Simulator builders, sensor laboratories and universities need to move a test object along recorded motions in all six directions. They need a floor-standing six-axis Stewart motion platform with a round top. One person standing beside it fits the object, so the top must lie at working height. It runs indoors through whole working shifts, on a concrete floor of class C20/25, to which it may be fixed.

The top must hold its place when power fails. If control fails and the drives run to their ends in any mix, the top must not turn over or lock. The drive cabinet is a separate product. It takes a forward and a reverse limit signal for each of the six drives.

The maker builds 50 a year. It has a general machine, sheet-metal and welding shop with painting and electrical assembly, and regular suppliers of castings, forgings, profiles, mouldings, gears, heat treatment, grinding and plating.

| Item | Target or limit |
|---|---|
| Payload | 150 kg, with a side load of half its weight at the top's face |
| Surge and sway, each alone from mid travel | ±130 mm |
| Heave | ±90 mm |
| Roll and pitch | ±15° |
| Yaw | ±18° |
| Vertical speed | at least 230 mm/s |
| Top | at least 700 mm across; M8 threads on 200 mm and 380 mm squares |
| Height of the top at mid travel | 1,050 to 1,300 mm |
| Floor space of the base | within a 1,300 mm circle |
| Mass without cabinet | at most 220 kg, for a 250 kg workshop crane |
| Supply | 230 V; motors 4.5 kW in all |
| Motor exchange | with its axis left in place |

# The design

### What one leg has to push

The lower joints lie in three pairs, each centred 462 mm from the middle. The upper pairs are centred at 335 mm and turned by 60°. At mid stroke each leg is 900 mm long and leans 20°.

Payload and top frame weigh about 180 kg, so at rest a leg carries 180 × 9.81 / (6 × cos 20°) = 0.31 kN. Half a g sideways on that mass is 883 N. Shared by six leaning legs, this puts up to 883 / (3 × sin 20°) = 0.86 kN more in one leg. That makes 1.2 kN at mid travel. For the most twisted mix of leg lengths I estimate 1.4 kN.

A 400 W motor gives 1.27 N m, or 1.36 kN through a 5 mm screw, which is too little. A 750 W motor gives 2.39 N m: 2π × 2.39 × 0.85 / 0.005 = 2.55 kN. The motor's peak is twice that. The drives are capped below it, for the top fork's sake, but the sums at peak keep it as a margin. At 3,000 rpm the 5 mm lead moves the leg at 250 mm/s. A 4 mm lead would give 200 mm/s, and the top would miss its vertical speed.

### A stroke that moves the top but shouldn't flip it

Heave of ±90 mm needs leg lengths from 816 to 985 mm, and roll of ±15° needs 822 to 986 mm. So 170 mm of stroke would just do. More stroke gives more motion, but I estimate that a difference of 230 mm between two legs brings the top to its dead point. I choose 200 mm, from 800 to 1,000 mm. Switches open 2 mm past each end and polyurethane buffers begin 5 mm past it. With both buffers squeezed about 4 mm, the difference is 218 mm. A 220 mm stroke with the same overrun would reach 238 mm.

### The motor beside the screw

A motor in line with the screw is simpler. But it is 205 mm long and replaces a 56 mm belt case, so each leg grows by at least 149 mm. The top would then stand at about 1,330 mm, over the limit. I fold the motor up beside the barrel, on a 15 mm toothed belt at 1:1.

The pulleys are 70 mm apart. The barrel takes 26 mm of that and the motor 40 mm, which leaves 4 mm for the switch leads. At peak the belt pulls 4.78 / 0.0191 = 250 N. The motor slides on its screws to tighten the belt. Its plate has a 46 mm hole, through which the 42 mm pulley flange lifts out with the motor.

### Inside the cylinder

The 16 × 5 ball screw stands in two 7201 angular contact bearings. Its nut is screwed into an aluminium piston, which slides on two PTFE strips. A key in the barrel's groove keeps the piston from turning. The chromed C45 rod is a 25 mm tube, hollow so that the screw's tip can run inside it. Even if this section ran the whole 1,000 mm of the leg, it would buckle only at about 30 kN, against 5.1 kN at peak.

The barrel is an aluminium extrusion. Fifty platforms use 129 m of it a year. One die gives the bore, key groove, switch slots and screw ports over the whole length, which would be slow to mill. The cylinder's front cap, bearing housing and motor plate are milled or turned from aluminium.

### Wide joints below, slim joints above

Ball-ended rods would be the simplest joints, but their swing is small. With the legs run to their ends in any mix, these joints need far more, so both ends get universal joints.

Below there is room for 100 mm flange yokes. There are twelve equal ones in each platform, 600 a year, which suits sand casting in ductile iron. Each trunnion of the hardened cross runs in a needle bearing rated at 4.8 kN. Straight thrust puts 1.28 kN on it, and 2.55 kN at peak.

The upper joints of a pair are 104 mm apart. Two 100 mm flanges would leave 4 mm between them; 28 mm forks leave 76 mm. So above I use forks with a centre block and two crossing pins of 10 and 6 mm in dry PTFE-lined bushes. Each ear of the top fork backs its bush over 5.5 mm, so the thin pin's bushes see about 2,550 / (2 × 6 × 5.5) = 39 MPa, and 77 MPa at peak, against 140 MPa allowed. The top forks sit at 20° in their steel block, so the joints are nearly straight at mid height.

Since the key stops the piston from turning, the leg needs one more rotation. It lies in a swivel at the rod's tip: a steel spindle with a thrust washer for each direction. One thin nut sets the play and a second locks it.

### Frames too large for the mill

The base is a welded hexagon of 80 mm square steel tube, with a raised pad on each short side. Leg thrust enters over the short sides, so these have a 5 mm wall and the long rails 3 mm. The finished frame doesn't fit on the mill. So the pads are faced first, clamped face down on a flat jig, and the frame is welded to them. The top frame is made in the same way from 40 mm tube, and carries a 12 mm aluminium disc.

Ballast could replace floor fixings, but the tipping line lies only 401 mm from the middle and the mass limit leaves little for ballast. Six resin-bonded M12 anchors hold the base, each in a foot's arm close beside a rail. I estimate a pull of 3.7 kN on one anchor in a stop on the brakes and 6.6 kN at peak thrust, against 10 kN rated.

### Leads that follow the legs

Each motor has a power and an encoder cable, which hang in free loops from plugs at its upper end. The two legs nearest the cabinet have a loose turn on the floor instead of a clip on the deck. Two magnetic switches sit in slots of each barrel. Their leads cross from the belt case to the deck with 400 mm between clips that are never more than 335 mm apart. A junction board under a hatch passes twelve limit signals to one 17-pole socket. No cable runs to the top.

### Building and opening it

Each cylinder is built up from its bearing housing, then gets motor, belt, its own yoke, cross, swivel and upper joint. Two finished legs are screwed to each block, and the blocks under the top frame. The frame is lowered until the crosses lie in the base's yokes, and the bearing caps go in from the sides. The disc comes last. Covers on the belt case let the belt be changed with the leg in place. The controller is given the measured places of the joints, so the welded frames needn't be exact.

### Check against the brief

- **Payload and side load:** to be tested. The drives give 2.55 kN against an estimated 1.4 kN, but the frame and the joints need a fatigue test. I estimate a stress range of 40 to 60 MPa at the riser welds, against a limit of 74 MPa.
- **Surge and sway:** met, ±150 mm.
- **Heave:** met, ±105 mm.
- **Roll and pitch:** met, ±17°.
- **Yaw:** met, ±20°.
- **Vertical speed:** met, 263 mm/s at the top of the travel, where it is lowest.
- **Top:** met, 800 mm, with both squares of threads clear of the rails.
- **Height at mid travel:** met, 1,175 mm.
- **Floor space:** met, a 1,155 mm circle.
- **Mass:** met. The planning figure was 165 kg; the pieces add up to about 188 kg.
- **Supply:** met, 230 V and 6 × 750 W.
- **Motor exchange:** not met yet. The brake leaves with the motor, and the leg could then give way under its load. So three telescopic props with rubber feet and heads must come in the box; they aren't in the model yet, and have to be added before release. The payload is taken off, the motor cables on the deck are pushed clear of the props' feet, and a prop is screwed tight between the deck and the middle of each top rail before a motor or belt comes off. The top then can't sink on any side. At mid travel the gap is 1,175 − 52 − 93 = 1,030 mm. Heave changes it by 105 mm and a tilt of 17° by 65 mm, so the props reach from 800 to 1,250 mm. The top and its share of the legs weigh less than 70 kg, and each prop holds 100 kg. At 17° the heads need a friction of 0.31, which rubber on paint gives. The deck ends 275 − 224 = 51 mm outside the middle of a rail. So a top that has stopped further off centre than this, less half the width of a prop's foot, or that a control fault has tilted further, must first be driven back. With the other five legs as long as the dead one, it stands level and centred.
- **Limit signals:** met, two for each drive.
- **Holding without power:** to be tested. Each motor has a brake, and 1.4 kN turns the screw back with 1.1 N m. The motor's specification doesn't give the brake's holding torque yet, and must ask for more than that.
- **No turning over:** to be tested. I estimate 71° at most, with the dead point at 90°.
- **Life in shift work:** to be tested. First the hours of the ball screw, its bearings and the crosses' needles have to be worked out for a typical recorded motion; the dry bushes need a wear test.

The weakest spot is the top fork. One ear takes all the side thrust of a leaning leg. At 38° of lean and peak thrust I estimate 720 MPa there, against a yield of about 750 MPa. I took this for slim joints, and round the slot's floor to 8 mm radius, but it is too little margin for a part that holds up a loaded top. So the platform's connection sheet allows only drives that are capped at the motor's rated 2.39 N m in their own locked settings, where a control fault can't lift the cap: 720 × 2.55 / 5.1 = 360 MPa. The cap doesn't limit the brakes: going by the anchors' pull, a stop on them gives about 720 × 3.7 / 6.6 = 400 MPa. In the worst mix of leg lengths the upper forks pass each other by only about 0.5 mm. If they touched, the top could lock. So this gap must be worked out with all tolerances and worn bushes, and the ears' bevels deepened if it closes. The platform must never run unanchored.

design.py (build123d, millimetres) builds the pieces and their assembly, and ends with product, the parts list, where each made piece names the folder of its shop programs. Part 1 of 3:

FILE: design.py
"""Six-axis Stewart motion platform: six folded ball-screw cylinders between a welded base and a round table."""

import math

from build123d import *


LEAD_IN = 0.5  # chamfer of bores, spigots and shaft ends
DOWEL_PLAY = 0.03  # a dowel is pressed into one piece, and its hole in the other is reamed so much larger
PITCH = {3: 0.5, 4: 0.7, 5: 0.8, 6: 1, 8: 1.25, 10: 1.5}
TAP_DRILL = {3: 2.5, 4: 3.3, 5: 4.2, 6: 5, 8: 6.8, 10: 8.5}
CLEARANCE = {3: 3.2, 4: 4.5, 5: 5.5, 6: 6.6, 8: 9}
CORNERS = (0, 120, 240)  # the base's three corners, counted from the front
SIDES = (60, 180, 300)  # the base's long sides, and the table's corners above them
MITRE = 30

# Base: a hexagon of box tube with a raised pad on each corner
BASE_R, BASE_END = 560, 280  # middle to a short side, and that side's length
BASE_TUBE = (80, 80, 3)  # width, height, wall
BASE_END_TUBE = (*BASE_TUBE[:2], 5)  # the short sides carry the risers, which are welded to them along both edges of the lap
FOOT_T, FOOT_ARM, FOOT_R = 10, (200, 130), 440  # a plate under each short side, with an arm under each rail: its length and width
# The platform runs only when it is bolted to the floor. A stop on the brakes pulls one of its six anchors with 3.7 kN at most, the motors' uncapped peak thrust would with 6.6 kN
ANCHOR_D, ANCHOR_AT = 14, (160, 105)  # along the rail, and in from its outer face
ANCHOR_THREAD, ANCHOR_H, ANCHOR_WASHER, ANCHOR_NUT = (12, 1.75), 32, (13, 24, 2.5), (18, 10.8, 14.4)  # nut: across flats, hexagon, height
EARTH_AT, LUG_T, LUG_L, LUG_BARREL = (188, 118), 1, 20, 5.6  # M6 earth point in one arm of each foot, and its ring terminal
RIVET_NUT_D, RIVET_NUT_HEAD, RIVET_NUT_L, RIVET_NUT_THREAD_L = 9, 10, 11.8, 6.5  # M6, wherever a screw goes into a 3 mm wall
TIE_TUBE = (40, 60, 3)  # under the deck's long edges
VENT_D = 4  # lets the welding gas out of a closed tube
RISER_TUBE, RISER_L, RISER_CAP_T = (120, 40, 3), 288, 4
PAD_SIZE, PAD_CORNER = (300, 126, 24), 8
EYE_Y, EYE_THREAD = -36, 10
DECK_R, DECK_END, DECK_T = 275, 490, 3
DECK_SCREW_R, DECK_SCREW_X = 338, (-90, 90)
BASE_SIDE_R = BASE_R * math.sin(math.radians(MITRE)) + BASE_END / 2 * math.cos(math.radians(MITRE))
BASE_TOP = FOOT_T + BASE_TUBE[1]
DECK_TOP = BASE_TOP + DECK_T
PAD_TOP = BASE_TOP + RISER_TUBE[1] + PAD_SIZE[2]

# Lower joint: two flange yokes and a cross
LOW_R, LOW_GAP, LOW_SKEW = 462, 172, 30
LOW_TILT, LOW_LEAN = (-20, 50), (-42, 42)  # the swing of its two axes, from straight
FLANGE_D, FLANGE_T, FLANGE_SEAT = 100, 13.5, 12
FLANGE_PCD, FLANGE_SPOT_D = 84, 14
PILOT_D, PILOT_H, PILOT_PLAY = 30, 3, 0.05
FLANGE_DOWEL_D, FLANGE_DOWEL_R, DOWEL_DEPTH = 8, 41, 10
DOWEL_SLOT = (FLANGE_DOWEL_D + 1, FLANGE_DOWEL_D + PILOT_PLAY)  # it points at the pilot: the pilot alone centres a yoke, and the dowel only clocks it
YOKE_H, EAR_R, EAR_IN, EAR_OUT = 66, 20, 27, 37  # flange face to the cross; an ear's inner and faced sides
YOKE_DRAFT, YOKE_WEB, YOKE_BLEND, YOKE_STOCK = 1.5, 6, 10, 1.5
EAR_FACE_FROM = YOKE_H - EAR_R - 2
EAR_BORE, CAP_D, CAP_T, CAP_PCD = 22, 38, 4, 30
CROSS_CUBE, CROSS_NECK_D, CROSS_SHOULDER, CROSS_FILLET = 20, 18, 12, 0.5
CROSS_TOP, GREASE_WAY, CENTRE_D = 22, 4, 6  # a boss lifts the grease nipple above the lower ears; the ways end in 60 degree centres
TRUNNION_D, TRUNNION_PLAY, TRUNNION_END = 12, 0.01, 25.5  # h6, for needle bearings BK1210
NEEDLE_OD, NEEDLE_L, NEEDLE_WALL, NEEDLE_END, NEEDLE_PRESS = 16, 10, 0.5, 1.6, 0.015
NEEDLE_SEAT = (-0.023, -0.005)  # N7: a drawn cup takes its size from its seat
CAP_SEAL_L, CAP_SEAL_SUNK = 3, 0.2  # a lip seal 12 x 16 x 3 before each bearing
WASHER_D, WASHER_T, END_PLAY, CAP_PLAY = 24, 1.5, 0.03, 0.03
SHIM = (13, 19, 0.5)  # DIN 988; its thickness is chosen to give the end play
CAP_SLEEVE = EAR_OUT - CROSS_SHOULDER - SHIM[2] - WASHER_T - END_PLAY
CAP_FLOOR = CAP_SLEEVE - CAP_SEAL_L - NEEDLE_L - 2 * CAP_SEAL_SUNK
LOW_Z = PAD_TOP + YOKE_H

# Belt drive; x runs from the screw to the motor
FOOT_FLANGE_T, FOOT_FLANGE_EDGE, FOOT_SCREW_SEAT = 22, 3, 17
CASE_H, CASE_FLOOR, MOTOR_PLATE_T = 56, 7, 12  # the belt passes upright under the screw's pulley and its end washer
CASE_NOSE, CASE_NOSE_W, CASE_FLARE, CASE_TAIL, CASE_W, CASE_CORNER = -29, 64, 28, 112, 82, 5
CASE_SLOT_W, CASE_ROOM_D = 54, 68  # the belt can pass between a flange and the wall
CASE_WINDOW_D, CASE_WINDOW_X, COVER_SIZE = 46, 77, (62, 56, 3)  # under the motor's pulley
NOSE_WINDOW_W, NOSE_COVER = 36, (58, 56, 3)  # before the screw's pulley; the cover's height, width and thickness
NOSE_SCREWS, NOSE_THREAD_L = [(0, y) for y in (-23, 23)], 8.2
FOOT_SCREWS = [(x, hand * y) for x, y in ((-9, 30.5), (9, 32)) for hand in (-1, 1)]
CASE_SCREWS = [(106, y) for y in (-20, 20)]
CASE_DOWELS, CASE_DOWEL_D, CASE_DOWEL_DEPTH = [(22, y) for y in (-32, 32)], 4, 6
BELT_PITCH, BELT_W, BELT_TEETH, PULLEY_TEETH = 5, 15, 52, 24  # HTD 5M
BELT_CENTRES = (BELT_TEETH - PULLEY_TEETH) * BELT_PITCH / 2
PULLEY_OD, PULLEY_FLANGE, PULLEY_HUB, PULLEY_L = 37.05, (42, 1.5), (34, 8), 28
PULLEY_GROOVE = (2.16, 3.25, 3.05, 1.48)  # depth, mouth, floor, corner
MOTOR_WASHER, SCREW_WASHER = (5, 25, 3.5), (4, 16, 3)  # an end washer under each pulley: its screw, outside, thickness
END_SCREW_L, END_THREAD_L, END_DRAW = 12, 11, 0.5  # the ball screw ends short of its pulley's face, so the washer clamps the pulley to the shoulder
# Servo motor with an 80 mm flange: 70 mm pilot, four 6.5 mm holes on a 90 mm circle, 19 mm shaft
MOTOR_W, MOTOR_L, MOTOR_FLANGE_T, MOTOR_STATOR_L, MOTOR_BRAKE_L = 80, 205, 9, 112, 46
MOTOR_PILOT, MOTOR_PCD, MOTOR_BOLT_HOLE, MOTOR_SHAFT = (70, 3), 90, 6.5, (19, 35)
BELT_TAKE_UP = MOTOR_BOLT_HOLE - 5  # the motor slides on its M5 screws to tighten the belt
MOTOR_HOLE_D, MOTOR_RECESS = 46, MOTOR_PILOT[0] + 0.2
SOCKET_X, SOCKET_Y, SOCKET_Z, MOTOR_PLUG_L = 53, 13, 158, 76
RATING_PLATE, RATING_PLATE_Z = (70, 36, 0.5), 84
MOTOR_KEY, SCREW_KEY = (6, 25, 3.5), (3, 20, 1.8)  # DIN 6885: width, length, depth in the shaft
MOTOR_TORQUE, MOTOR_RPM, OVERLOAD, EFFICIENCY = 2.39, 3000, 1, 0.85  # each drive is capped at the rated torque: the motor's own peak is twice that, too much for the top fork

# Cylinder; its end faces follow ISO 15552, size 40
BARREL_W, BARREL_CORNER, BARREL_L, BARREL_BORE, BARREL_SCREWS = 52, 6, 430, 40, 38
BARREL_SEAT, BARREL_SEAT_L, BARREL_THREAD_L, SCREW_PORT_D = 45, 7, 22, 5.1
ENTRY_ANGLE = 20  # a cone leads from each seat into the bore; a guide strip is wider than the seat is deep, so it is still held from outside when it enters the cone
KEYWAY_W, KEYWAY_TO = 6.2, 22.1
SLOT_D, SLOT_MOUTH, SLOT_X, SLOT_Y = 4.2, 2.8, 23.4, 12  # C-slots for 4 mm switches
PORT_THREAD, PORT_Z, BREATHER_L, BREATHER_HEX = 5, 408, 5, (9, 4)  # the barrel breathes here
PISTON_PORT_D, PISTON_PORT_Z, GREASE_PLUG_L, GREASE_PLUG_HEAD = 4, 40, 5, (8, 3)  # at mid stroke the screw is greased through a plugged port above the motor
SPIGOT_D, SPIGOT_L = BARREL_SEAT - PILOT_PLAY, 6
O_RING, O_GROOVE = (42, 1.5), (42.6, 2, 1.5)  # groove: root, width, distance from the shoulder
HOUSING_H, HOUSING_PILOT, NIPPLE_Z, NIPPLE_DRILL, NIPPLE_THREAD_DEPTH = 36, 36, 8.5, 3, 7.5
BEARING, BEARING_Z, SEAL = (12, 32, 10), 12, (15, 26, 7)  # 7201, and the shaft seal under it
RETAINER_THREAD, RETAINER_H, RETAINER_PINS = (34, 1), 9.8, (4, 26, 4)  # pin holes: size, circle, depth
SPACER_L, LOCK_NUT = 15, (22, 9)
SCREW_D, SCREW_LEAD, SCREW_L = 16, 5, 416
SCREW_JOURNAL_L, SCREW_THREAD_L, SCREW_END_D, SCREW_TIP_L = 45, 12, 10, 16
NUT_D, NUT_L, NUT_THREAD, NUT_NOSE = 32.5, 30, (26, 1.5), 12
TIP_BUSH_D, TIP_BUSH_L, CLIP_GROOVE = 16.7, 12, (9.6, 1.1)
PISTON_D, PISTON_BORE, PISTON_SET_Z = 39.4, 20, 8
MAGNET, MAGNET_Z = (39, 33, 10), 124  # near the piston's top, which puts both switches above the motor
STRIP_ROOT, STRIP_W, STRIP_Z = 35, 9.5, (12, 110)  # grooves to ISO 10766
PISTON_FLATS = (36, 86, 104)  # for a spanner: across, from, to
GUIDE_KEY, GUIDE_KEY_FLOOR, GUIDE_KEY_Z = (24, 6, 5.8), 16, 66
BUFFER_H, BUFFER, FRONT_BUFFER = 20, (18, 36), (27, 37)  # polyurethane, 92 Shore A: bore and outside, with room to bulge
FRONT_CAP_H, NOSE_D, NOSE_L, FRONT_SCREW_SINK = 30, 38, 18, 3
BUSH_OD, BUSH_L = 32, 35  # oil-soaked sintered bush to ISO 2795, in an H7 seat
ROD_SEAL, ROD_SEAL_Z = (33, 5, 6), 33  # keeps the bush's oil in: groove, height, groove's width
WIPER_GROOVE, WIPER_MOUTH, WIPER_H = (33, 4), (31, 1), 7  # diameter and width of the wiper's groove, and of the rim that keeps it in
ROD_D, ROD_PLAY, ROD_BORE = 25, 0.06, 17  # the chrome takes up half of the play
ROD_THREAD, ROD_THREAD_L, ROD_END_THREAD, ROD_END_THREAD_L = (22, 1), 16, (18, 1), 14
ROD_NECK, ROD_AF, ROD_FLATS_AT = (24.5, 40), 22, (34, 20)  # the flats lie on a neck, below the thread; seal and wiper slide over them untouched, and never reach them in use
LEG_SHORT, LEG_LONG = 800, 1000  # between the crosses; the table's dead point would need 230 mm between two legs
SWITCH_BEYOND, BUFFER_BEYOND = 2, 5  # past each end of the stroke
SWITCH_L, SWITCH_REACH = 24, 8  # a switch is open while the magnet's middle is within its reach, on either side
LEG_HOME = (LEG_SHORT + LEG_LONG) / 2

# Heights along a leg, from the lower cross
CASE_Z = YOKE_H + FOOT_FLANGE_T
MOTOR_PLATE_Z = CASE_Z + CASE_H
HOUSING_Z = MOTOR_PLATE_Z + MOTOR_PLATE_T
BARREL_Z = HOUSING_Z + HOUSING_H
FRONT_CAP_Z = BARREL_Z + BARREL_L
SCREW_Z = HOUSING_Z + BEARING_Z + 2 * BEARING[2]
PULLEY_TOP = SCREW_Z - SCREW_JOURNAL_L
BELT_Z = PULLEY_TOP - (PULLEY_L - PULLEY_HUB[1]) / 2
MOTOR_PULLEY_L = PULLEY_TOP + PULLEY_HUB[1] - (HOUSING_Z - MOTOR_SHAFT[1])  # it ends with the shaft, and sits on its washer

# Swivel in the sleeve at the rod's tip; heights from the rod's end
COLLAR_H, COLLAR_AF = 6, 22
SPINDLE_D, SPINDLE_L, SPINDLE_THREAD, SPINDLE_THREAD_L = 10, 39, (10, 1), 14
THRUST, HARD_WASHER_T = (10.25, 20, 1.5), 2  # a PTFE-faced thrust washer each way, and the face that the upper one runs on
SLEEVE_ROOM = 28
SWIVEL_GAP, SWIVEL_FLANGE, SWIVEL_AF, SWIVEL_WEB, SWIVEL_THREAD = 0.5, 6, 24, 10.5, (24, 1)
SWIVEL_BUSH, SWIVEL_NUT = (12, 15), (16, 5)
SLEEVE_Z = COLLAR_H + SWIVEL_GAP + SWIVEL_FLANGE
TIP_L = 62  # rod's end to the upper cross

# Rod and piston are as long as puts the buffers just past the two ends of the stroke
ROD_L = LEG_LONG + BUFFER_BEYOND - TIP_L - (FRONT_CAP_Z - SPIGOT_L - BUFFER_H)
PISTON_L = LEG_SHORT - BUFFER_BEYOND - TIP_L - ROD_L - NUT_L - (BARREL_Z + SPIGOT_L + BUFFER_H)
PISTON_BELOW = TIP_L + ROD_L + PISTON_L
GREASE_PORT_Z = LEG_HOME - PISTON_BELOW + PISTON_PORT_Z - BARREL_Z

# Upper joint: two bushed forks, a centre block, and a thick pin that the thin one passes through. It bends 52 degrees every way
FORK_D, FORK_SLOT, FORK_DEPTH, FORK_BEVEL, ROD_EAR_R, TOP_EAR_R = 28, 17, 17, 1, 8, 6.5
TOP_ROOT_R = 8  # the top fork's slot has a round floor, since one ear takes all the side thrust of a leaning leg
THICK_PIN, THIN_PIN, PIN_L, PIN_PLAY, PIN_PRESS, PIN_SLOT = 10, 6, 28, 0.03, 0.03, (2.5, 1)  # a blade in the slot turns the thick pin's hole into line
THICK_BUSH, THIN_BUSH, THIN_FLANGE, BUSH_LEAD_IN = (12, 5), (8, 7), (12, 1), 0.4  # outside and length; the flanges take the thrust of a leaning leg
THIN_PIN_L, PIN_CLIP_GROOVE, PIN_CLIP_PLAY = 33, (5.7, 0.8), 0.4  # a circlip outside each ear, clear of its bush; grooves to DIN 471
CENTRE_BLOCK_PLAY = 0.2  # along each pin
CENTRE_BLOCK, CENTRE_BLOCK_EDGE = (FORK_SLOT - CENTRE_BLOCK_PLAY, FORK_SLOT - 2 * THIN_FLANGE[1] - CENTRE_BLOCK_PLAY, 15), 1
TOP_FORK_L, TOP_FORK_PLAY, TOP_DOWEL = 39, 0.04, (3, 8.5, 5)  # dowel: size, radius, depth
UP_R, UP_GAP, UP_DROP, UP_LEAN, UP_SWING = 335, 104, 56, 20, (-52, 52)
BLOCK_SIZE, BLOCK_FACE, BLOCK_GRIP, BLOCK_COUNTERBORE = (124, 46, 36), 28, 8, 14
BLOCK_SCREWS = [(x, y) for x in (-12, 12) for y in (-14, 14)]
BLOCK_DOWELS, BLOCK_DOWEL_D = [(x, 15) for x in (-30, 30)], 6

# Table
TABLE_D, TABLE_T, TABLE_EDGE, TABLE_Z = 800, 12, 1, 1180
TABLE_SHIFT = (-30, -40)
TABLE_SCREW_X, TABLE_SINK_D = (-200, 0, 200), 13.6
PAYLOAD_SQUARES = (200, 380)  # M8 at the corners of two squares, all clear of the rails below
TOP_R, TOP_END, TOP_TUBE = 366, 140, (40, 40, 3)
END_PLATE_T, SKIRT_H, SKIRT_W = 8, 26, 36
TOP_PAD_R, TOP_PAD_T, TOP_PAD_PROUD = 305, 11, 1
TOP_SIDE_R = TOP_R * math.sin(math.radians(MITRE)) + TOP_END / 2 * math.cos(math.radians(MITRE))
BLOCK_Z = -TABLE_T - TOP_TUBE[1] - TOP_PAD_PROUD

# Wiring
BOARD_SIZE, BOARD_HOLES, STANDOFF = (130, 70, 1.6), (120, 60), (4.2, 8)
BOARD_SOCKETS = [(x, y) for y in (-26, 26) for x in range(-45, 31, 15)]  # one for each switch
BOARD_OUTLET = (55, 0)
HATCH_AT, HATCH_SIZE, HATCH_WINDOW = (25, 90), (190, 110, 10), (140, 80, 10)  # length, width, corner
HATCH_SCREWS = [(x, y) for x in (-85, 85) for y in (-45, 45)]
GROMMET, GROMMET_AT = (12, 9.5, 15, 1.5), (100, -145)  # hole, bore, rim, lip
LEAD_CLIP, LEAD_CLIP_Y = (4, 10, 10), -168  # squeezes a leg's two switch leads: loop, width, arm; and its place on the deck, before the grommet
CASE_CLIP_X, CASE_CLIP_Z = 40, 20  # its screw in the belt case, which is tapped on both sides for left and right legs
SLOT_COVER_Z, SLOT_COVER_GAP = 250, 10  # a strip shuts each lead in its slot, from here to a little under its switch
SIGNAL_AT, SIGNAL_HOLE = (150, -60), 16.2  # M12 socket with an M16 x 1.5 body
CLIP_D, CLIP_T, CLIP_W, CLIP_ARM = 18, 1.2, 15, 17
CLIPS = [(-150, 65, -25), (80, -100, -30), (-60, 275, 5), (305, -45, -45), (280, -85, -45), (255, -125, -45)]  # x, y, heading
POWER_D, ENCODER_D, LEAD_D, SIGNAL_D, PIGTAIL_D, EARTH_D = 9, 7, 2.4, 7, 5.5, 4
DRIVE_PLUG, DRIVE_PLUG_R = (44, 22, 14), 640

LOW = (Align.CENTER, Align.CENTER, Align.MIN)
HIGH = (Align.CENTER, Align.CENTER, Align.MAX)


def broken(section):
    """A closed outline of (diameter, z); a third number breaks that corner at 45 degrees."""
    points = []
    for before, here, after in zip(section[-1:] + section, section, section[1:] + section[:1]):
        for other in (before, after) if len(here) > 2 else (here,):
            across, along = other[0] - here[0], other[1] - here[1]
            share = here[2] / math.hypot(across / 2, along) if other is not here else 0
            points.append((here[0] + across * share, here[1] + along * share))
    return points


def half_section(section):
    """The sketch that is revolved about z into a turned piece."""
    with BuildSketch(Plane.XZ) as half:
        Polygon(*[(d / 2, z) for d, z in broken(section)], align=None)
    return half.sketch


def ring_section(bore, outside, height, edge=0.3):
    return [(bore, 0, edge), (outside, 0, edge), (outside, height, edge), (bore, height, edge)]


def groove(root, z, width, outside):
    """Cuts a ring groove from z up."""
    revolve(half_section([(root, z), (outside, z), (outside, z + width), (root, z + width)]), Axis.Z, mode=Mode.SUBTRACT)


def flats(across, z0, z1):
    """Two spanner flats."""
    with Locations(*[(0, hand * across, z0) for hand in (1, -1)]):
        Box(2 * across, across, z1 - z0, align=LOW, mode=Mode.SUBTRACT)


def drill(d, depth, lead_in=0.0):
    """A hole down from each of the current locations."""
    Cylinder(d / 2, depth, align=HIGH, mode=Mode.SUBTRACT)
    if lead_in:
        Cone(d / 2, d / 2 + lead_in, lead_in, align=HIGH, mode=Mode.SUBTRACT)


def tap(size, depth):
    """A blind thread, drilled three pitches deeper."""
    drill(size, depth)
    drill(TAP_DRILL[size], depth + 3 * PITCH[size])


def rivet_nut_hole(depth):
    """Countersunk, so that the nut's head lies flush."""
    drill(RIVET_NUT_D, depth, (RIVET_NUT_HEAD - RIVET_NUT_D) / 2)


def below(z=0.0):
    """A face that looks down; it keeps x, and y runs the other way."""
    return Pos(0, 0, z) * Rot(180, 0, 0)


def side(heading, radius, z):
    """A place on the side of a piece, looking outward."""
    return Rot(0, 0, heading) * Pos(radius, 0, z) * Rot(0, 90, 0)


def circle_of(diameter, count, start=0.0):
    turns = [math.radians(start + 360 * k / count) for k in range(count)]
    return [(diameter / 2 * math.cos(t), diameter / 2 * math.sin(t)) for t in turns]


def square_of(pitch, x0=0.0):
    return [(x0 + x * pitch / 2, y * pitch / 2) for x, y in ((1, 1), (-1, 1), (-1, -1), (1, -1))]


def spun(turn, x, y):
    point = Vector(x, y).rotate(Axis.Z, turn)
    return point.X, point.Y


def hexagon(radius, end):
    """Corners of a triangle with its tips cut off: the short sides are end long and lie at radius."""
    return [spun(turn, hand * end / 2, -radius) for turn in CORNERS for hand in (-1, 1)]


def long_side(radius, end):
    return math.dist(*hexagon(radius, end)[1:3])


SLANT = math.tan(math.radians(MITRE))
FLANGE_SCREWS = circle_of(FLANGE_PCD, 4, 45)
CAP_SCREWS = circle_of(CAP_PCD, 3, 90)
MOTOR_SCREWS = [(BELT_CENTRES + x, y) for x, y in circle_of(MOTOR_PCD, 4, 45)]


# ---------------------------------------------------------------- base

BASE_RAIL_L = long_side(BASE_R, BASE_END) - BASE_TUBE[0] * SLANT
BASE_END_L = BASE_END - BASE_TUBE[0] * SLANT
BASE_RAIL_R = BASE_SIDE_R - BASE_TUBE[0] / 2
TIE_R = DECK_R - TIE_TUBE[0] / 2
TIE_L = 2 * ((BASE_SIDE_R - BASE_TUBE[0]) / math.cos(math.radians(MITRE)) - TIE_R * SLANT)
RAIL_SCREWS = [(x, BASE_RAIL_R - DECK_SCREW_R) for x in DECK_SCREW_X]
DECK_SCREWS = [spun(turn, x, -DECK_SCREW_R) for turn in SIDES for x in DECK_SCREW_X]
GROMMETS = [spun(turn, hand * GROMMET_AT[0], GROMMET_AT[1]) for turn in CORNERS for hand in (1, -1)]
LEAD_SCREWS = [spun(turn, hand * (GROMMET_AT[0] - LEAD_CLIP[2]), LEAD_CLIP_Y) for turn in CORNERS for hand in (1, -1)]
STANDOFFS = [(x * BOARD_HOLES[0] / 2, y * BOARD_HOLES[1] / 2) for x in (-1, 1) for y in (-1, 1)]
CLIP_SCREWS = [(x + spun(heading, 0, -CLIP_ARM)[0], y + spun(heading, 0, -CLIP_ARM)[1]) for x, y, heading in CLIPS]
DECK_NUTS = CLIP_SCREWS + [(HATCH_AT[0] + x, HATCH_AT[1] + y) for x, y in HATCH_SCREWS]
YOKE_SEATS = [Pos(hand * LOW_GAP / 2, 0) * Rot(0, 0, hand * LOW_SKEW + 90 * (1 - hand)) for hand in (1, -1)]
PAD_SCREWS = [tuple((seat * Pos(*at)).position)[:2] for seat in YOKE_SEATS for at in FLANGE_SCREWS]
PAD_DOWELS = [tuple((seat * Pos(FLANGE_DOWEL_R, 0)).position)[:2] for seat in YOKE_SEATS]
FLANGE_THREAD_L, EYE_THREAD_L, EYE_DRILL_L = 15, 19.5, 22


def box_tube(tube, length, mitre):
    """Box tube along x, length long on its centre line; a positive mitre makes the +y side the longer."""
    width, height, wall = tube
    with BuildPart() as stock:
        with BuildSketch(Plane.YZ):
            RectangleRounded(width, height, 2 * wall)
            RectangleRounded(width - 2 * wall, height - 2 * wall, wall, mode=Mode.SUBTRACT)
        extrude(amount=length / 2 + width, both=True)
        for way in (1, -1):
            split(bisect_by=Plane((way * length / 2, 0, 0), z_dir=spun(-way * mitre, way, 0)), keep=Keep.BOTTOM)
    return stock.part


def make_base_rail():
    with BuildPart() as rail:
        add(box_tube(BASE_TUBE, BASE_RAIL_L, -MITRE))
        with Locations(Pos(0, 0, BASE_TUBE[1] / 2)), Locations(*RAIL_SCREWS):
            rivet_nut_hole(2 * BASE_TUBE[2])
    return rail.part


def make_base_end():
    return box_tube(BASE_END_TUBE, BASE_END_L, -MITRE)


def make_base_tie():
    with BuildPart() as tie:
        add(box_tube(TIE_TUBE, TIE_L, MITRE))
        with Locations(below(-TIE_TUBE[1] / 2)):
            drill(VENT_D, 2 * TIE_TUBE[2])
    return tie.part


def make_riser():
    with BuildPart() as riser:
        add(box_tube(RISER_TUBE, RISER_L, 0))
        with Locations(below(-RISER_TUBE[1] / 2)):
            drill(VENT_D, 2 * RISER_TUBE[2])
    return riser.part


RISER_CAP = (RISER_TUBE[0] - RISER_TUBE[2], RISER_TUBE[1] - RISER_TUBE[2], 1.5 * RISER_TUBE[2])


def make_riser_cap():
    with BuildPart() as cap:
        with BuildSketch():
            RectangleRounded(*RISER_CAP)
        extrude(amount=RISER_CAP_T)
    return cap.part


def make_joint_pad():
    with BuildPart() as pad:
        with BuildSketch():
            RectangleRounded(*PAD_SIZE[:2], PAD_CORNER)
        extrude(amount=-PAD_SIZE[2])
        with Locations(*YOKE_SEATS):
            drill(PILOT_D, PILOT_H + LEAD_IN, LEAD_IN)
        with Locations(*PAD_SCREWS):
            tap(8, FLANGE_THREAD_L)
        with Locations(*PAD_DOWELS):
            drill(FLANGE_DOWEL_D, DOWEL_DEPTH + 2, LEAD_IN)
        with Locations((0, EYE_Y)):
            drill(EYE_THREAD, EYE_THREAD_L)
            drill(TAP_DRILL[EYE_THREAD], EYE_DRILL_L)
    return pad.part


def on_arm(along, inward):
    """A point on a foot's right arm, from the frame's outer corner."""
    x, y = spun(-MITRE, -inward, along)
    return BASE_END / 2 + x, FOOT_R - BASE_R + y


FOOT_CROTCH = BASE_TUBE[0] / math.cos(math.radians(MITRE)) - FOOT_ARM[1] * SLANT
FOOT_HALF = [on_arm(0, 0), on_arm(FOOT_ARM[0], 0), on_arm(*FOOT_ARM), on_arm(FOOT_CROTCH, FOOT_ARM[1])]
ANCHOR_HOLES = [(hand * on_arm(*ANCHOR_AT)[0], on_arm(*ANCHOR_AT)[1]) for hand in (1, -1)]
EARTH_HOLE = on_arm(*EARTH_AT)


def make_foot():
    """Each anchor stands close beside the rail to which its arm is welded, so the plate hardly bends."""
    with BuildPart() as foot:
        with BuildSketch() as flat:
            Polygon(*FOOT_HALF, *[(-x, y) for x, y in FOOT_HALF[::-1]], align=None)
            fillet(flat.vertices(), FOOT_T)
            with Locations(*ANCHOR_HOLES):
                Circle(ANCHOR_D / 2, mode=Mode.SUBTRACT)
            with Locations(EARTH_HOLE):
                Circle(6 / 2, mode=Mode.SUBTRACT)
        extrude(amount=FOOT_T)
    return foot.part


DECK_CORNER = 10


def make_deck():
    with BuildPart() as deck:
        with BuildSketch() as flat:
            Polygon(*hexagon(DECK_R, DECK_END), align=None)
            fillet(flat.vertices(), DECK_CORNER)
            for d, places in ((CLEARANCE[6], DECK_SCREWS), (GROMMET[0], GROMMETS), (4, LEAD_SCREWS), (SIGNAL_HOLE, [SIGNAL_AT])):
                with Locations(*places):
                    Circle(d / 2, mode=Mode.SUBTRACT)
            with Locations(HATCH_AT):
                RectangleRounded(*HATCH_WINDOW, mode=Mode.SUBTRACT)
        extrude(amount=DECK_T)
        with Locations(Pos(0, 0, DECK_T)), Locations(*DECK_NUTS):
            rivet_nut_hole(DECK_T)
    return deck.part


def make_hatch():
    """The junction board hangs under it, and lifts out with it."""
    with BuildPart() as hatch:
        with BuildSketch():
            RectangleRounded(*HATCH_SIZE)
            for d, places in ((CLEARANCE[6], HATCH_SCREWS), (STANDOFF[0], STANDOFFS)):
                with Locations(*places):
                    Circle(d / 2, mode=Mode.SUBTRACT)
        extrude(amount=DECK_T)
    return hatch.part


BOARD_CORNER = 3


def make_junction_board():
    with BuildPart() as board:
        with BuildSketch():
            RectangleRounded(*BOARD_SIZE[:2], BOARD_CORNER)
            with Locations(*STANDOFFS):
                Circle(CLEARANCE[3] / 2, mode=Mode.SUBTRACT)
        extrude(amount=BOARD_SIZE[2])
    return board.part


# ---------------------------------------------------------------- lower joint


def yoke_casting():
    """The yoke as it leaves the sand, without the stock on its flange face; the ears stand on y."""
    top, taper = YOKE_H + EAR_R, math.tan(math.radians(YOKE_DRAFT))
    outer, web = EAR_OUT + YOKE_STOCK, FLANGE_T + YOKE_WEB
    flank = Vector(EAR_R, 0).rotate(Axis.Z, YOKE_DRAFT) + (0, YOKE_H)
    root = (flank.X + flank.Y * taper, 0)
    with BuildPart() as fork:
        with BuildSketch(Plane.YZ) as gap:
            half = [(outer + top * taper, 0), (outer - taper, top + 1), (EAR_IN, top + 1), (EAR_IN - (top - web) * taper, web)]
            Polygon(*half, *[(-y, z) for y, z in half[::-1]], align=None)
            fillet(gap.vertices().filter_by_position(Axis.Y, web - 1, web + 1), YOKE_BLEND)
        extrude(amount=FLANGE_D / 2, both=True)
        with BuildSketch(Plane.XZ):
            with BuildLine():
                Polyline((-flank.X, flank.Y), (-root[0], 0), root, flank)
                ThreePointArc(flank, (0, top), (-flank.X, flank.Y))
            make_face()
        extrude(amount=FLANGE_D / 2, both=True, mode=Mode.INTERSECT)
        sharp = [e for e in fork.edges() if e.bounding_box().max.Z > 1 and not (e.geom_type == GeomType.LINE and (e % 0.5).cross(Vector(1, 0, 0)).length < 1e-6)]
        fillet([e for e in sharp if abs((e % 0.5).Y) < 0.99 or abs(e.center().Z - web) < 1e-3], 2)
    with BuildPart() as casting:
        Cone(FLANGE_D / 2, FLANGE_D / 2 - FLANGE_T * taper, FLANGE_T, align=LOW)
        add(fork.part)
        fillet(casting.faces().filter_by(Plane.XY).filter_by_position(Axis.Z, FLANGE_T - 0.1, FLANGE_T + 0.1)[0].inner_wires()[0].edges(), 3)
    return casting.part


def ear_face(hand):
    return Pos(0, hand * EAR_OUT, YOKE_H) * Rot(0, 0, 90 + 90 * hand) * Rot(90, 0, 0)


PILOT_SECTION = [(0, -PILOT_H), (PILOT_D - PILOT_PLAY, -PILOT_H, LEAD_IN), (PILOT_D - PILOT_PLAY, 0), (0, 0)]


def make_flange_yoke():
    with BuildPart() as yoke:
        add(yoke_casting())
        revolve(half_section(PILOT_SECTION), Axis.Z)
        with Locations(Pos(0, 0, FLANGE_SEAT)), Locations(*FLANGE_SCREWS):
            drill(CLEARANCE[8], FLANGE_SEAT)
            Cylinder(FLANGE_SPOT_D / 2, YOKE_H, align=LOW, mode=Mode.SUBTRACT)
        with BuildSketch(), Locations((FLANGE_DOWEL_R, 0)):
            SlotOverall(*DOWEL_SLOT)
        extrude(amount=2 * FLANGE_T, mode=Mode.SUBTRACT)
        chamfer(yoke.edges(Select.LAST).filter_by(Plane.XY).group_by(Axis.Z)[0], LEAD_IN)
        for hand in (1, -1):
            with Locations(ear_face(hand)):
                Box(FLANGE_D, 2 * (YOKE_H - EAR_FACE_FROM), EAR_R, align=LOW, mode=Mode.SUBTRACT)
                drill(EAR_BORE, EAR_OUT, LEAD_IN)
                with Locations(*CAP_SCREWS):
                    drill(4, EAR_OUT / 2)
    return yoke.part


CENTRE_DEPTH = (CENTRE_D - GREASE_WAY) / 2 / math.tan(math.radians(30))
TRUNNION_SECTION = [(0, CROSS_CUBE / 2), (CROSS_NECK_D, CROSS_CUBE / 2), (CROSS_NECK_D, CROSS_SHOULDER), (TRUNNION_D - TRUNNION_PLAY, CROSS_SHOULDER),
                    (TRUNNION_D - TRUNNION_PLAY, TRUNNION_END, LEAD_IN), (CENTRE_D, TRUNNION_END), (GREASE_WAY, TRUNNION_END - CENTRE_DEPTH), (0, TRUNNION_END - CENTRE_DEPTH)]


def make_cross():
    """Grease runs from the nipple to the end of each trunnion, back through its needles, and out under the seal's lip."""
    with BuildPart() as arm:
        revolve(half_section(TRUNNION_SECTION), Axis.Z)
    with BuildPart() as cross:
        with Locations((0, 0, CROSS_TOP)):
            Box(CROSS_CUBE, CROSS_CUBE, CROSS_TOP + CROSS_CUBE / 2, align=HIGH)
        with Locations(*[side(heading, 0, 0) for heading in (0, 90, 180, 270)]):
            add(arm.part)
        roots = {(CROSS_CUBE / 2, CROSS_NECK_D), (CROSS_SHOULDER, TRUNNION_D)}
        fillet([edge for edge in cross.edges().filter_by(GeomType.CIRCLE) if (round(edge.arc_center.length), round(2 * edge.radius)) in roots], CROSS_FILLET)
        with Locations(*[side(heading, TRUNNION_END, 0) for heading in (0, 90)]):
            drill(GREASE_WAY, 2 * TRUNNION_END)
        with Locations((0, 0, CROSS_TOP)):
            tap(6, NIPPLE_THREAD_DEPTH)
            drill(NIPPLE_DRILL, CROSS_TOP)
    return cross.part


# The sleeve holds the needle bearing and its seal, and its end bears on the cross through thrust washer and shim
CAP_SECTION = [(NEEDLE_OD - NEEDLE_PRESS, -CAP_SLEEVE, LEAD_IN), (EAR_BORE - CAP_PLAY, -CAP_SLEEVE, LEAD_IN), (EAR_BORE - CAP_PLAY, 0), (CAP_D, 0, 0.3), (CAP_D, CAP_T, LEAD_IN),
               (0, CAP_T), (0, -CAP_FLOOR), (NEEDLE_OD - NEEDLE_PRESS, -CAP_FLOOR)]


def make_bearing_cap():
    with BuildPart() as cap:
        revolve(half_section(CAP_SECTION), Axis.Z)
        with Locations(Pos(0, 0, CAP_T)), Locations(*CAP_SCREWS):
            drill(CLEARANCE[4], CAP_T)
    return cap.part


# ---------------------------------------------------------------- belt drive

FOOT_FLANGE_SECTION = [(PILOT_D, 0, LEAD_IN), (FLANGE_D - 1, 0, LEAD_IN), (FLANGE_D - 1, FOOT_FLANGE_T, FOOT_FLANGE_EDGE), (PILOT_D - PILOT_PLAY, FOOT_FLANGE_T),
                       (PILOT_D - PILOT_PLAY, FOOT_FLANGE_T + PILOT_H, LEAD_IN), (0, FOOT_FLANGE_T + PILOT_H), (0, PILOT_H + LEAD_IN), (PILOT_D, PILOT_H + LEAD_IN)]
FOOT_COUNTERBORE = 10


def make_foot_flange():
    with BuildPart() as flange:
        revolve(half_section(FOOT_FLANGE_SECTION), Axis.Z)
        with Locations(below()):
            with Locations(*FLANGE_SCREWS):
                tap(8, FLANGE_THREAD_L)
            with Locations(*FOOT_SCREWS):
                drill(CLEARANCE[5], FOOT_FLANGE_T)
                drill(FOOT_COUNTERBORE, FOOT_SCREW_SEAT)
        with Locations(Pos(0, FLANGE_DOWEL_R) * below()):
            drill(FLANGE_DOWEL_D, DOWEL_DEPTH + 2, LEAD_IN)
    return flange.part


CASE_HALF = [(CASE_NOSE, CASE_NOSE_W / 2), (CASE_FLARE, CASE_W / 2), (CASE_TAIL, CASE_W / 2)]
CASE_OUTLINE = [(x, -y) for x, y in CASE_HALF] + CASE_HALF[::-1]
NOSE_FACE = side(180, -CASE_NOSE, (CASE_FLOOR + CASE_H) / 2)
CASE_CLIP_SEATS = [Pos(CASE_CLIP_X, 0) * side(90 * hand, CASE_W / 2, CASE_CLIP_Z) * Rot(0, 0, 90 + 90 * hand) for hand in (1, -1)]


def case_outline():
    with BuildSketch() as outline:
        Polygon(*CASE_OUTLINE, align=None)
        fillet(outline.vertices(), CASE_CORNER)
    return outline.sketch


def make_belt_case():
    """A belt is changed with the leg in its place: the motor lifts out with its pulley, and fingers lead the belt over the screw pulley's flange through the nose."""
    with BuildPart() as case:
        extrude(case_outline(), CASE_H)
        with BuildSketch(Plane.XY.offset(CASE_H)):
            SlotCenterPoint((BELT_CENTRES / 2, 0), (0, 0), CASE_SLOT_W)
            with Locations((BELT_CENTRES, 0)):
                Circle(CASE_ROOM_D / 2)
            Rectangle(-CASE_NOSE, NOSE_WINDOW_W, align=(Align.MAX, Align.CENTER))
        extrude(amount=CASE_FLOOR - CASE_H, mode=Mode.SUBTRACT)
        with Locations(NOSE_FACE), Locations(*NOSE_SCREWS):
            tap(4, NOSE_THREAD_L)
        with Locations(*CASE_CLIP_SEATS):
            tap(4, NOSE_THREAD_L)
        with Locations(Pos(0, 0, CASE_H)):
            with Locations(*FOOT_SCREWS, *CASE_SCREWS):
                drill(CLEARANCE[5], CASE_H)
            with Locations(*CASE_DOWELS):
                drill(CASE_DOWEL_D + DOWEL_PLAY, CASE_DOWEL_DEPTH + 2, 0.3)
        with Locations(below()):
            drill(PILOT_D, PILOT_H + LEAD_IN, LEAD_IN)
            with Locations((CASE_WINDOW_X, 0)):
                drill(CASE_WINDOW_D, CASE_FLOOR)
    return case.part


def make_belt_cover():
    """Closes the window through which the belt is led onto the motor's pulley, and its tension is felt."""
    with BuildPart() as cover:
        with BuildSketch():
            with Locations((CASE_TAIL - COVER_SIZE[0] / 2, 0)):
                RectangleRounded(*COVER_SIZE[:2], CASE_CORNER)
            with Locations(*CASE_SCREWS):
                Circle(CLEARANCE[5] / 2, mode=Mode.SUBTRACT)
        extrude(amount=COVER_SIZE[2])
    return cover.part


def make_nose_cover():
    with BuildPart() as cover:
        with BuildSketch():
            RectangleRounded(*NOSE_COVER[:2], CASE_CORNER)
            with Locations(*NOSE_SCREWS):
                Circle(CLEARANCE[4] / 2, mode=Mode.SUBTRACT)
        extrude(amount=NOSE_COVER[2])
    return cover.part


TIE_COUNTERBORE = (11, 6.5)


def make_motor_plate():
    with BuildPart() as plate:
        extrude(case_outline(), MOTOR_PLATE_T)
        with BuildSketch(Plane.XY.offset(MOTOR_PLATE_T)), Locations((BELT_CENTRES, 0)):
            SlotCenterToCenter(BELT_TAKE_UP, MOTOR_RECESS)
        extrude(amount=-MOTOR_PILOT[1] - LEAD_IN, mode=Mode.SUBTRACT)
        with Locations(Pos(0, 0, MOTOR_PLATE_T)):
            drill(HOUSING_PILOT, MOTOR_PLATE_T, LEAD_IN)
            with Locations((BELT_CENTRES, 0)):  # the motor lifts out with its pulley
                drill(MOTOR_HOLE_D, MOTOR_PLATE_T)
        with Locations(below()):
            with Locations(*square_of(BARREL_SCREWS)):
                drill(CLEARANCE[6], MOTOR_PLATE_T)
                drill(*TIE_COUNTERBORE)
            with Locations(*FOOT_SCREWS, *CASE_SCREWS, *MOTOR_SCREWS):
                drill(5, MOTOR_PLATE_T)
            with Locations(*CASE_DOWELS):
                drill(CASE_DOWEL_D, CASE_DOWEL_DEPTH + 2, 0.3)
    return plate.part


# ---------------------------------------------------------------- cylinder

SQUARE_D = 75  # a circle that clears the barrel's corners
RETAINER_Z = BEARING_Z + 2 * BEARING[2]
HOUSING_SECTION = [(SEAL[1], -PILOT_H, LEAD_IN), (HOUSING_PILOT - PILOT_PLAY, -PILOT_H, LEAD_IN), (HOUSING_PILOT - PILOT_PLAY, 0), (SQUARE_D, 0), (SQUARE_D, HOUSING_H),
                   (SPIGOT_D, HOUSING_H), (SPIGOT_D, HOUSING_H + SPIGOT_L, LEAD_IN), (RETAINER_THREAD[0], HOUSING_H + SPIGOT_L, LEAD_IN), (RETAINER_THREAD[0], RETAINER_Z - 2),
                   (BEARING[1], RETAINER_Z - 2, LEAD_IN), (BEARING[1], BEARING_Z), (SEAL[1], BEARING_Z)]
HOUSING_RELIEF = (RETAINER_THREAD[0] + 0.4, RETAINER_Z - 2, 2)


def barrel_square(z0, z1):
    """Trims a turned piece to the barrel's outline, and drills it for the four M6 screws."""
    with BuildSketch(Plane.XY.offset(z0)) as square:
        RectangleRounded(BARREL_W, BARREL_W, BARREL_CORNER)
        with Locations(*square_of(BARREL_SCREWS)):
            Circle(CLEARANCE[6] / 2, mode=Mode.SUBTRACT)
    extrude(square.sketch, z1 - z0, mode=Mode.INTERSECT)


def make_bearing_housing():
    with BuildPart() as housing:
        revolve(half_section(HOUSING_SECTION), Axis.Z)
        barrel_square(-PILOT_H, HOUSING_H + SPIGOT_L)
        groove(O_GROOVE[0], HOUSING_H + O_GROOVE[2], O_GROOVE[1], SPIGOT_D + 1)
        groove(*HOUSING_RELIEF, BEARING[1] + 1)
        with Locations(side(90, BARREL_W / 2, NIPPLE_Z)):
            tap(6, NIPPLE_THREAD_DEPTH)
            drill(NIPPLE_DRILL, BARREL_W / 2)
    return housing.part


# The recess lets it press on the outer ring alone
RETAINER_SECTION = [(SEAL[1], 0), (RETAINER_THREAD[0], 0, 0.7), (RETAINER_THREAD[0], RETAINER_H, 0.7), (SCREW_D + 2, RETAINER_H, LEAD_IN), (SCREW_D + 2, 1), (SEAL[1], 1)]


def make_bearing_retainer():
    with BuildPart() as retainer:
        revolve(half_section(RETAINER_SECTION), Axis.Z)
        with Locations(Pos(0, 0, RETAINER_H)), Locations(*circle_of(RETAINER_PINS[1], 2)):
            drill(RETAINER_PINS[0], RETAINER_PINS[2])
    return retainer.part


SPACER_SECTION = ring_section(BEARING[0] + 0.1, SEAL[0], SPACER_L)


def make_spacer():
    with BuildPart() as spacer:
        revolve(half_section(SPACER_SECTION), Axis.Z)
    return spacer.part


def barrel_profile(bore):
    """The extrusion's section, with its four screw ports."""
    with BuildSketch() as profile:
        RectangleRounded(BARREL_W, BARREL_W, BARREL_CORNER)
        Circle(bore / 2, mode=Mode.SUBTRACT)
        with Locations((-KEYWAY_TO / 2, 0)):
            RectangleRounded(KEYWAY_TO, KEYWAY_W, 0.4, mode=Mode.SUBTRACT)
        with Locations((SLOT_X, SLOT_Y), (SLOT_X, -SLOT_Y)):
            Circle(SLOT_D / 2, mode=Mode.SUBTRACT)
            Rectangle(SLOT_D, SLOT_MOUTH, align=(Align.MIN, Align.CENTER), mode=Mode.SUBTRACT)
        with Locations(*square_of(BARREL_SCREWS)):
            Circle(SCREW_PORT_D / 2, mode=Mode.SUBTRACT)
    return profile.sketch


BREATHER_PORT, GREASE_PORT = side(90, BARREL_W / 2, PORT_Z), side(0, BARREL_W / 2, GREASE_PORT_Z)


def entry_depth(d):
    """How far from the barrel's end its entry cone has narrowed to d."""
    return BARREL_SEAT_L + (BARREL_SEAT - d) / 2 / math.tan(math.radians(ENTRY_ANGLE))


def make_barrel():
    # Cylinder tube comes drawn to size; this shop extrudes the bore 0.6 small and pulls a sizing broach through it
    with BuildPart() as barrel:
        extrude(barrel_profile(BARREL_BORE), BARREL_L)
        with Locations(below(), Pos(0, 0, BARREL_L)):
            drill(BARREL_SEAT, BARREL_SEAT_L, LEAD_IN)
            with Locations((0, 0, -BARREL_SEAT_L)):
                Cone(BARREL_BORE / 2, BARREL_SEAT / 2, entry_depth(BARREL_BORE) - BARREL_SEAT_L, align=HIGH, mode=Mode.SUBTRACT)
            with Locations(*square_of(BARREL_SCREWS)):
                drill(6, BARREL_THREAD_L)
        with Locations(BREATHER_PORT, GREASE_PORT):
            drill(PORT_THREAD, BARREL_W / 2)
    return barrel.part


NOSE_TOP = FRONT_CAP_H + NOSE_L
WIPER_Z = NOSE_TOP - WIPER_MOUTH[1] - WIPER_GROOVE[1]

FRONT_CAP_SECTION = [(BUSH_OD, -SPIGOT_L, LEAD_IN), (SPIGOT_D, -SPIGOT_L, LEAD_IN), (SPIGOT_D, 0), (SQUARE_D, 0), (SQUARE_D, FRONT_CAP_H), (NOSE_D, FRONT_CAP_H),
                     (NOSE_D, NOSE_TOP, 1), (WIPER_MOUTH[0], NOSE_TOP, 0.3), (WIPER_MOUTH[0], WIPER_Z), (ROD_D + 0.5, WIPER_Z), (ROD_D + 0.5, BUSH_L - SPIGOT_L), (BUSH_OD, BUSH_L - SPIGOT_L)]


def make_front_cap():
    with BuildPart() as cap:
        revolve(half_section(FRONT_CAP_SECTION), Axis.Z)
        barrel_square(-SPIGOT_L, NOSE_TOP)
        groove(O_GROOVE[0], -O_GROOVE[2] - O_GROOVE[1], O_GROOVE[1], SPIGOT_D + 1)
        groove(ROD_SEAL[0], ROD_SEAL_Z, ROD_SEAL[2], ROD_D)
        groove(WIPER_GROOVE[0], WIPER_Z, WIPER_GROOVE[1], ROD_D)
        with Locations(Pos(0, 0, FRONT_CAP_H)), Locations(*square_of(BARREL_SCREWS)):
            drill(TIE_COUNTERBORE[0], FRONT_SCREW_SINK)
    return cap.part


BUFFER_CONE = [(d, entry_depth(d) - SPIGOT_L) for d in (BARREL_SEAT - 0.4, BARREL_SEAT - 1.2)]
BUFFER_RIM = BUFFER_CONE[1][1]


def buffer_section(bore, outside):
    """Its rim is caught between a spigot and the barrel's entry cone."""
    return [(bore, 0), (BUFFER_CONE[0][0], 0, LEAD_IN), *BUFFER_CONE, (outside, BUFFER_RIM), (outside, BUFFER_H, LEAD_IN), (bore, BUFFER_H, LEAD_IN)]


def make_buffer():
    """The ball nut lands on it with its whole face."""
    with BuildPart() as buffer:
        revolve(half_section(buffer_section(*BUFFER)), Axis.Z)
    return buffer.part


def make_front_buffer():
    with BuildPart() as buffer:
        revolve(half_section(buffer_section(*FRONT_BUFFER)), Axis.Z)
    return buffer.part


NUT_CORE, ROD_CORE = NUT_THREAD[0] - NUT_THREAD[1], ROD_THREAD[0] - ROD_THREAD[1]
PISTON_SECTION = [(NUT_THREAD[0], 0, LEAD_IN), (PISTON_D, 0, LEAD_IN), (PISTON_D, PISTON_L, LEAD_IN), (ROD_THREAD[0], PISTON_L, LEAD_IN), (ROD_THREAD[0], PISTON_L - ROD_THREAD_L - 2),
                  (ROD_CORE, PISTON_L - ROD_THREAD_L - 2), (ROD_CORE, PISTON_L - ROD_THREAD_L - 5), (PISTON_BORE, PISTON_L - ROD_THREAD_L - 5), (PISTON_BORE, NUT_NOSE + 5),
                  (NUT_CORE, NUT_NOSE + 5), (NUT_CORE, NUT_NOSE + 2), (NUT_THREAD[0], NUT_NOSE + 2)]


def make_piston():
    with BuildPart() as piston:
        revolve(half_section(PISTON_SECTION), Axis.Z)
        groove(MAGNET[1], MAGNET_Z, MAGNET[2] + 0.2, BARREL_BORE)
        for z in STRIP_Z:
            groove(STRIP_ROOT, z, STRIP_W + 0.2, BARREL_BORE)
        with BuildSketch(side(180, GUIDE_KEY_FLOOR, GUIDE_KEY_Z)):
            SlotOverall(*GUIDE_KEY[:2])
        extrude(amount=GUIDE_KEY[2], mode=Mode.SUBTRACT)
        flats(*PISTON_FLATS)
        with Locations(side(0, BARREL_BORE / 2, PISTON_PORT_Z)):  # leads the grease from the barrel's port to the screw
            drill(PISTON_PORT_D, BARREL_BORE / 2)
        with Locations(side(270, BARREL_BORE / 2, PISTON_SET_Z)):  # a set screw locks the ball nut
            drill(4, BARREL_BORE / 2)
    return piston.part


KEY_PLAY, KEY_EDGE = 0.06, 0.3


def make_guide_key():
    with BuildPart() as key:
        with BuildSketch():
            SlotOverall(GUIDE_KEY[0] - KEY_PLAY, GUIDE_KEY[1] - KEY_PLAY)
        extrude(amount=GUIDE_KEY[2])
        chamfer(key.edges().group_by(Axis.Z)[-1], KEY_EDGE)
    return key.part


TIP_BUSH_SECTION = ring_section(SCREW_END_D + 0.1, TIP_BUSH_D, TIP_BUSH_L, LEAD_IN)


def make_tip_bush():
    with BuildPart() as bush:
        revolve(half_section(TIP_BUSH_SECTION), Axis.Z)
    return bush.part


RELIEF_W = 2
ROD_NECK_Z, ROD_FLATS = ROD_L - ROD_NECK[1], (ROD_AF, *[ROD_L - z for z in ROD_FLATS_AT])
ROD_SECTION = [(ROD_BORE, -ROD_THREAD_L, LEAD_IN), (ROD_THREAD[0], -ROD_THREAD_L, 0.7), (ROD_THREAD[0], 0), (ROD_D - ROD_PLAY, 0),
               (ROD_D - ROD_PLAY, ROD_NECK_Z - 1), (ROD_NECK[0], ROD_NECK_Z), (ROD_NECK[0], ROD_L, 0.7),
               (ROD_END_THREAD[0], ROD_L, LEAD_IN), (ROD_END_THREAD[0], ROD_L - ROD_END_THREAD_L - 2), (ROD_BORE, ROD_L - ROD_END_THREAD_L - 2)]


def relief(thread, z):
    """The groove in which an outside thread runs out: root, z, width."""
    return thread[0] - 1.5 * thread[1], z, RELIEF_W


def make_rod():
    """A spanner holds it by its flats while the piston or the spindle is done up or undone, so none of that torque reaches the guide key."""
    with BuildPart() as rod:
        revolve(half_section(ROD_SECTION), Axis.Z)
        groove(*relief(ROD_THREAD, -RELIEF_W), ROD_D)
        flats(*ROD_FLATS)
    return rod.part


# ---------------------------------------------------------------- swivel and upper joint

# The thread runs out inside the hard washer. The first nut is set until the play is gone, and the second locks it
HARD_WASHER_Z = SLEEVE_Z + SWIVEL_WEB + THRUST[2] + END_PLAY
SPINDLE_SECTION = [(0, -ROD_END_THREAD_L), (ROD_END_THREAD[0], -ROD_END_THREAD_L, 0.7), (ROD_END_THREAD[0], 0), (ROD_D - 0.2, 0, LEAD_IN), (ROD_D - 0.2, COLLAR_H, LEAD_IN),
                   (SPINDLE_D - 0.02, COLLAR_H), (SPINDLE_D - 0.02, SPINDLE_L, 0.7), (0, SPINDLE_L)]


def make_swivel_spindle():
    with BuildPart() as spindle:
        revolve(half_section(SPINDLE_SECTION), Axis.Z)
        groove(*relief(ROD_END_THREAD, -RELIEF_W), ROD_D)
        flats(COLLAR_AF, 0, COLLAR_H)
    return spindle.part


SWIVEL_SEAT = COLLAR_H + THRUST[2] - SLEEVE_Z
SWIVEL_SECTION = [(THRUST[1] + 0.2, -SWIVEL_FLANGE, 0.3), (FORK_D, -SWIVEL_FLANGE, LEAD_IN), (FORK_D, 0), (SWIVEL_THREAD[0], 0), (SWIVEL_THREAD[0], SWIVEL_WEB, 0.7),
                  (SWIVEL_BUSH[0], SWIVEL_WEB, LEAD_IN), (SWIVEL_BUSH[0], SWIVEL_SEAT), (THRUST[1] + 0.2, SWIVEL_SEAT)]


def make_swivel_retainer():
    with BuildPart() as retainer:
        revolve(half_section(SWIVEL_SECTION), Axis.Z)
        groove(*relief(SWIVEL_THREAD, 0), FORK_D)
        flats(SWIVEL_AF, -SWIVEL_FLANGE, 0)
    return retainer.part


def ear_inside(ear_r, beyond=FORK_BEVEL):
    """The inner face of the ear on +y, seen along the fork; its bevels let the other fork's ears pass."""
    half = [(ear_r + beyond, FORK_SLOT / 2 + FORK_BEVEL + beyond), (ear_r - FORK_BEVEL, FORK_SLOT / 2)]
    return half + [(-x, y) for x, y in half[::-1]]


BUSH_SEATS = [side(heading, FORK_SLOT / 2, 0) for heading in (90, 270)]


def fork_slot(way, ear_r, root_r):
    """The room between two ears; root_r rounds it where they meet the hub."""
    wall = ear_inside(ear_r, FORK_BEVEL + root_r)
    with BuildPart() as slot:
        with BuildSketch(Plane.XY.offset(way * FORK_DEPTH)):
            Polygon(*wall, *[(-x, -y) for x, y in wall], align=None)
        extrude(amount=FORK_D, dir=(0, 0, -way))
        if root_r:
            fillet(slot.edges().group_by(Axis.Z, reverse=way > 0)[0].filter_by(Axis.Y, reverse=True), root_r)
    return slot.part


def fork_ears(way, ear_r, seat, root_r=0):
    """Cuts a round end into two ears that stand on y about the origin; way is the side of z on which the hub lies."""
    add(fork_slot(way, ear_r, root_r), mode=Mode.SUBTRACT)
    with BuildSketch(Plane.XZ) as waste:
        with Locations((0, way * (FORK_DEPTH - FORK_D / 2))):
            Rectangle(2 * FORK_D, FORK_D)
        SlotCenterPoint((0, way * FORK_DEPTH), (0, 0), 2 * ear_r, mode=Mode.SUBTRACT)
    extrude(waste.sketch, FORK_D, both=True, mode=Mode.SUBTRACT)
    with Locations(*[place * below() for place in BUSH_SEATS]):
        drill(seat, FORK_D / 2, BUSH_LEAD_IN)


SLEEVE_END = SLEEVE_Z - TIP_L
SLEEVE_CORE = SWIVEL_THREAD[0] - SWIVEL_THREAD[1]
ROD_FORK_SECTION = [(SWIVEL_THREAD[0], SLEEVE_END, 0.3), (FORK_D, SLEEVE_END), (FORK_D, ROD_EAR_R), (0, ROD_EAR_R), (0, SLEEVE_END + SLEEVE_ROOM), (SLEEVE_CORE, SLEEVE_END + SLEEVE_ROOM),
                    (SLEEVE_CORE, SLEEVE_END + SWIVEL_WEB + 2), (SWIVEL_THREAD[0], SLEEVE_END + SWIVEL_WEB + 2)]


def make_rod_fork():
    with BuildPart() as fork:
        revolve(half_section(ROD_FORK_SECTION), Axis.Z)
        fork_ears(-1, ROD_EAR_R, THICK_BUSH[0])
    return fork.part


TOP_FORK_SECTION = [(0, -TOP_EAR_R), (FORK_D - TOP_FORK_PLAY, -TOP_EAR_R), (FORK_D - TOP_FORK_PLAY, TOP_FORK_L, LEAD_IN), (0, TOP_FORK_L)]
TOP_FORK_THREAD_L = 14


def make_top_fork():
    with BuildPart() as fork:
        revolve(half_section(TOP_FORK_SECTION), Axis.Z)
        fork_ears(1, TOP_EAR_R, THIN_BUSH[0], TOP_ROOT_R)
        with Locations((0, 0, TOP_FORK_L)):
            tap(8, TOP_FORK_THREAD_L)
        with Locations((TOP_DOWEL[1], 0, TOP_FORK_L)):
            drill(TOP_DOWEL[0], TOP_DOWEL[2] + 2)
    return fork.part


# The thick pin slides in; the thin one is pressed in on the bench, and locks it. The press makes the thin pin turn with the block, and its circlips keep it in
CENTRE_BLOCK_HOLES = ((side(0, CENTRE_BLOCK[0] / 2, 0), THICK_PIN), (side(90, CENTRE_BLOCK[1] / 2, 0), THIN_PIN - PIN_PRESS))


def make_centre_block():
    with BuildPart() as block:
        Box(*CENTRE_BLOCK)
        chamfer(block.edges().filter_by(Axis.Z), CENTRE_BLOCK_EDGE)
        for face, d in CENTRE_BLOCK_HOLES:
            with Locations(face):
                drill(d, FORK_SLOT, BUSH_LEAD_IN)
    return block.part


THIN_PIN_HOLE = THIN_PIN + 0.2
THICK_PIN_SECTION = [(0, -PIN_L / 2), (THICK_PIN - PIN_PLAY, -PIN_L / 2, LEAD_IN), (THICK_PIN - PIN_PLAY, PIN_L / 2, LEAD_IN), (0, PIN_L / 2)]
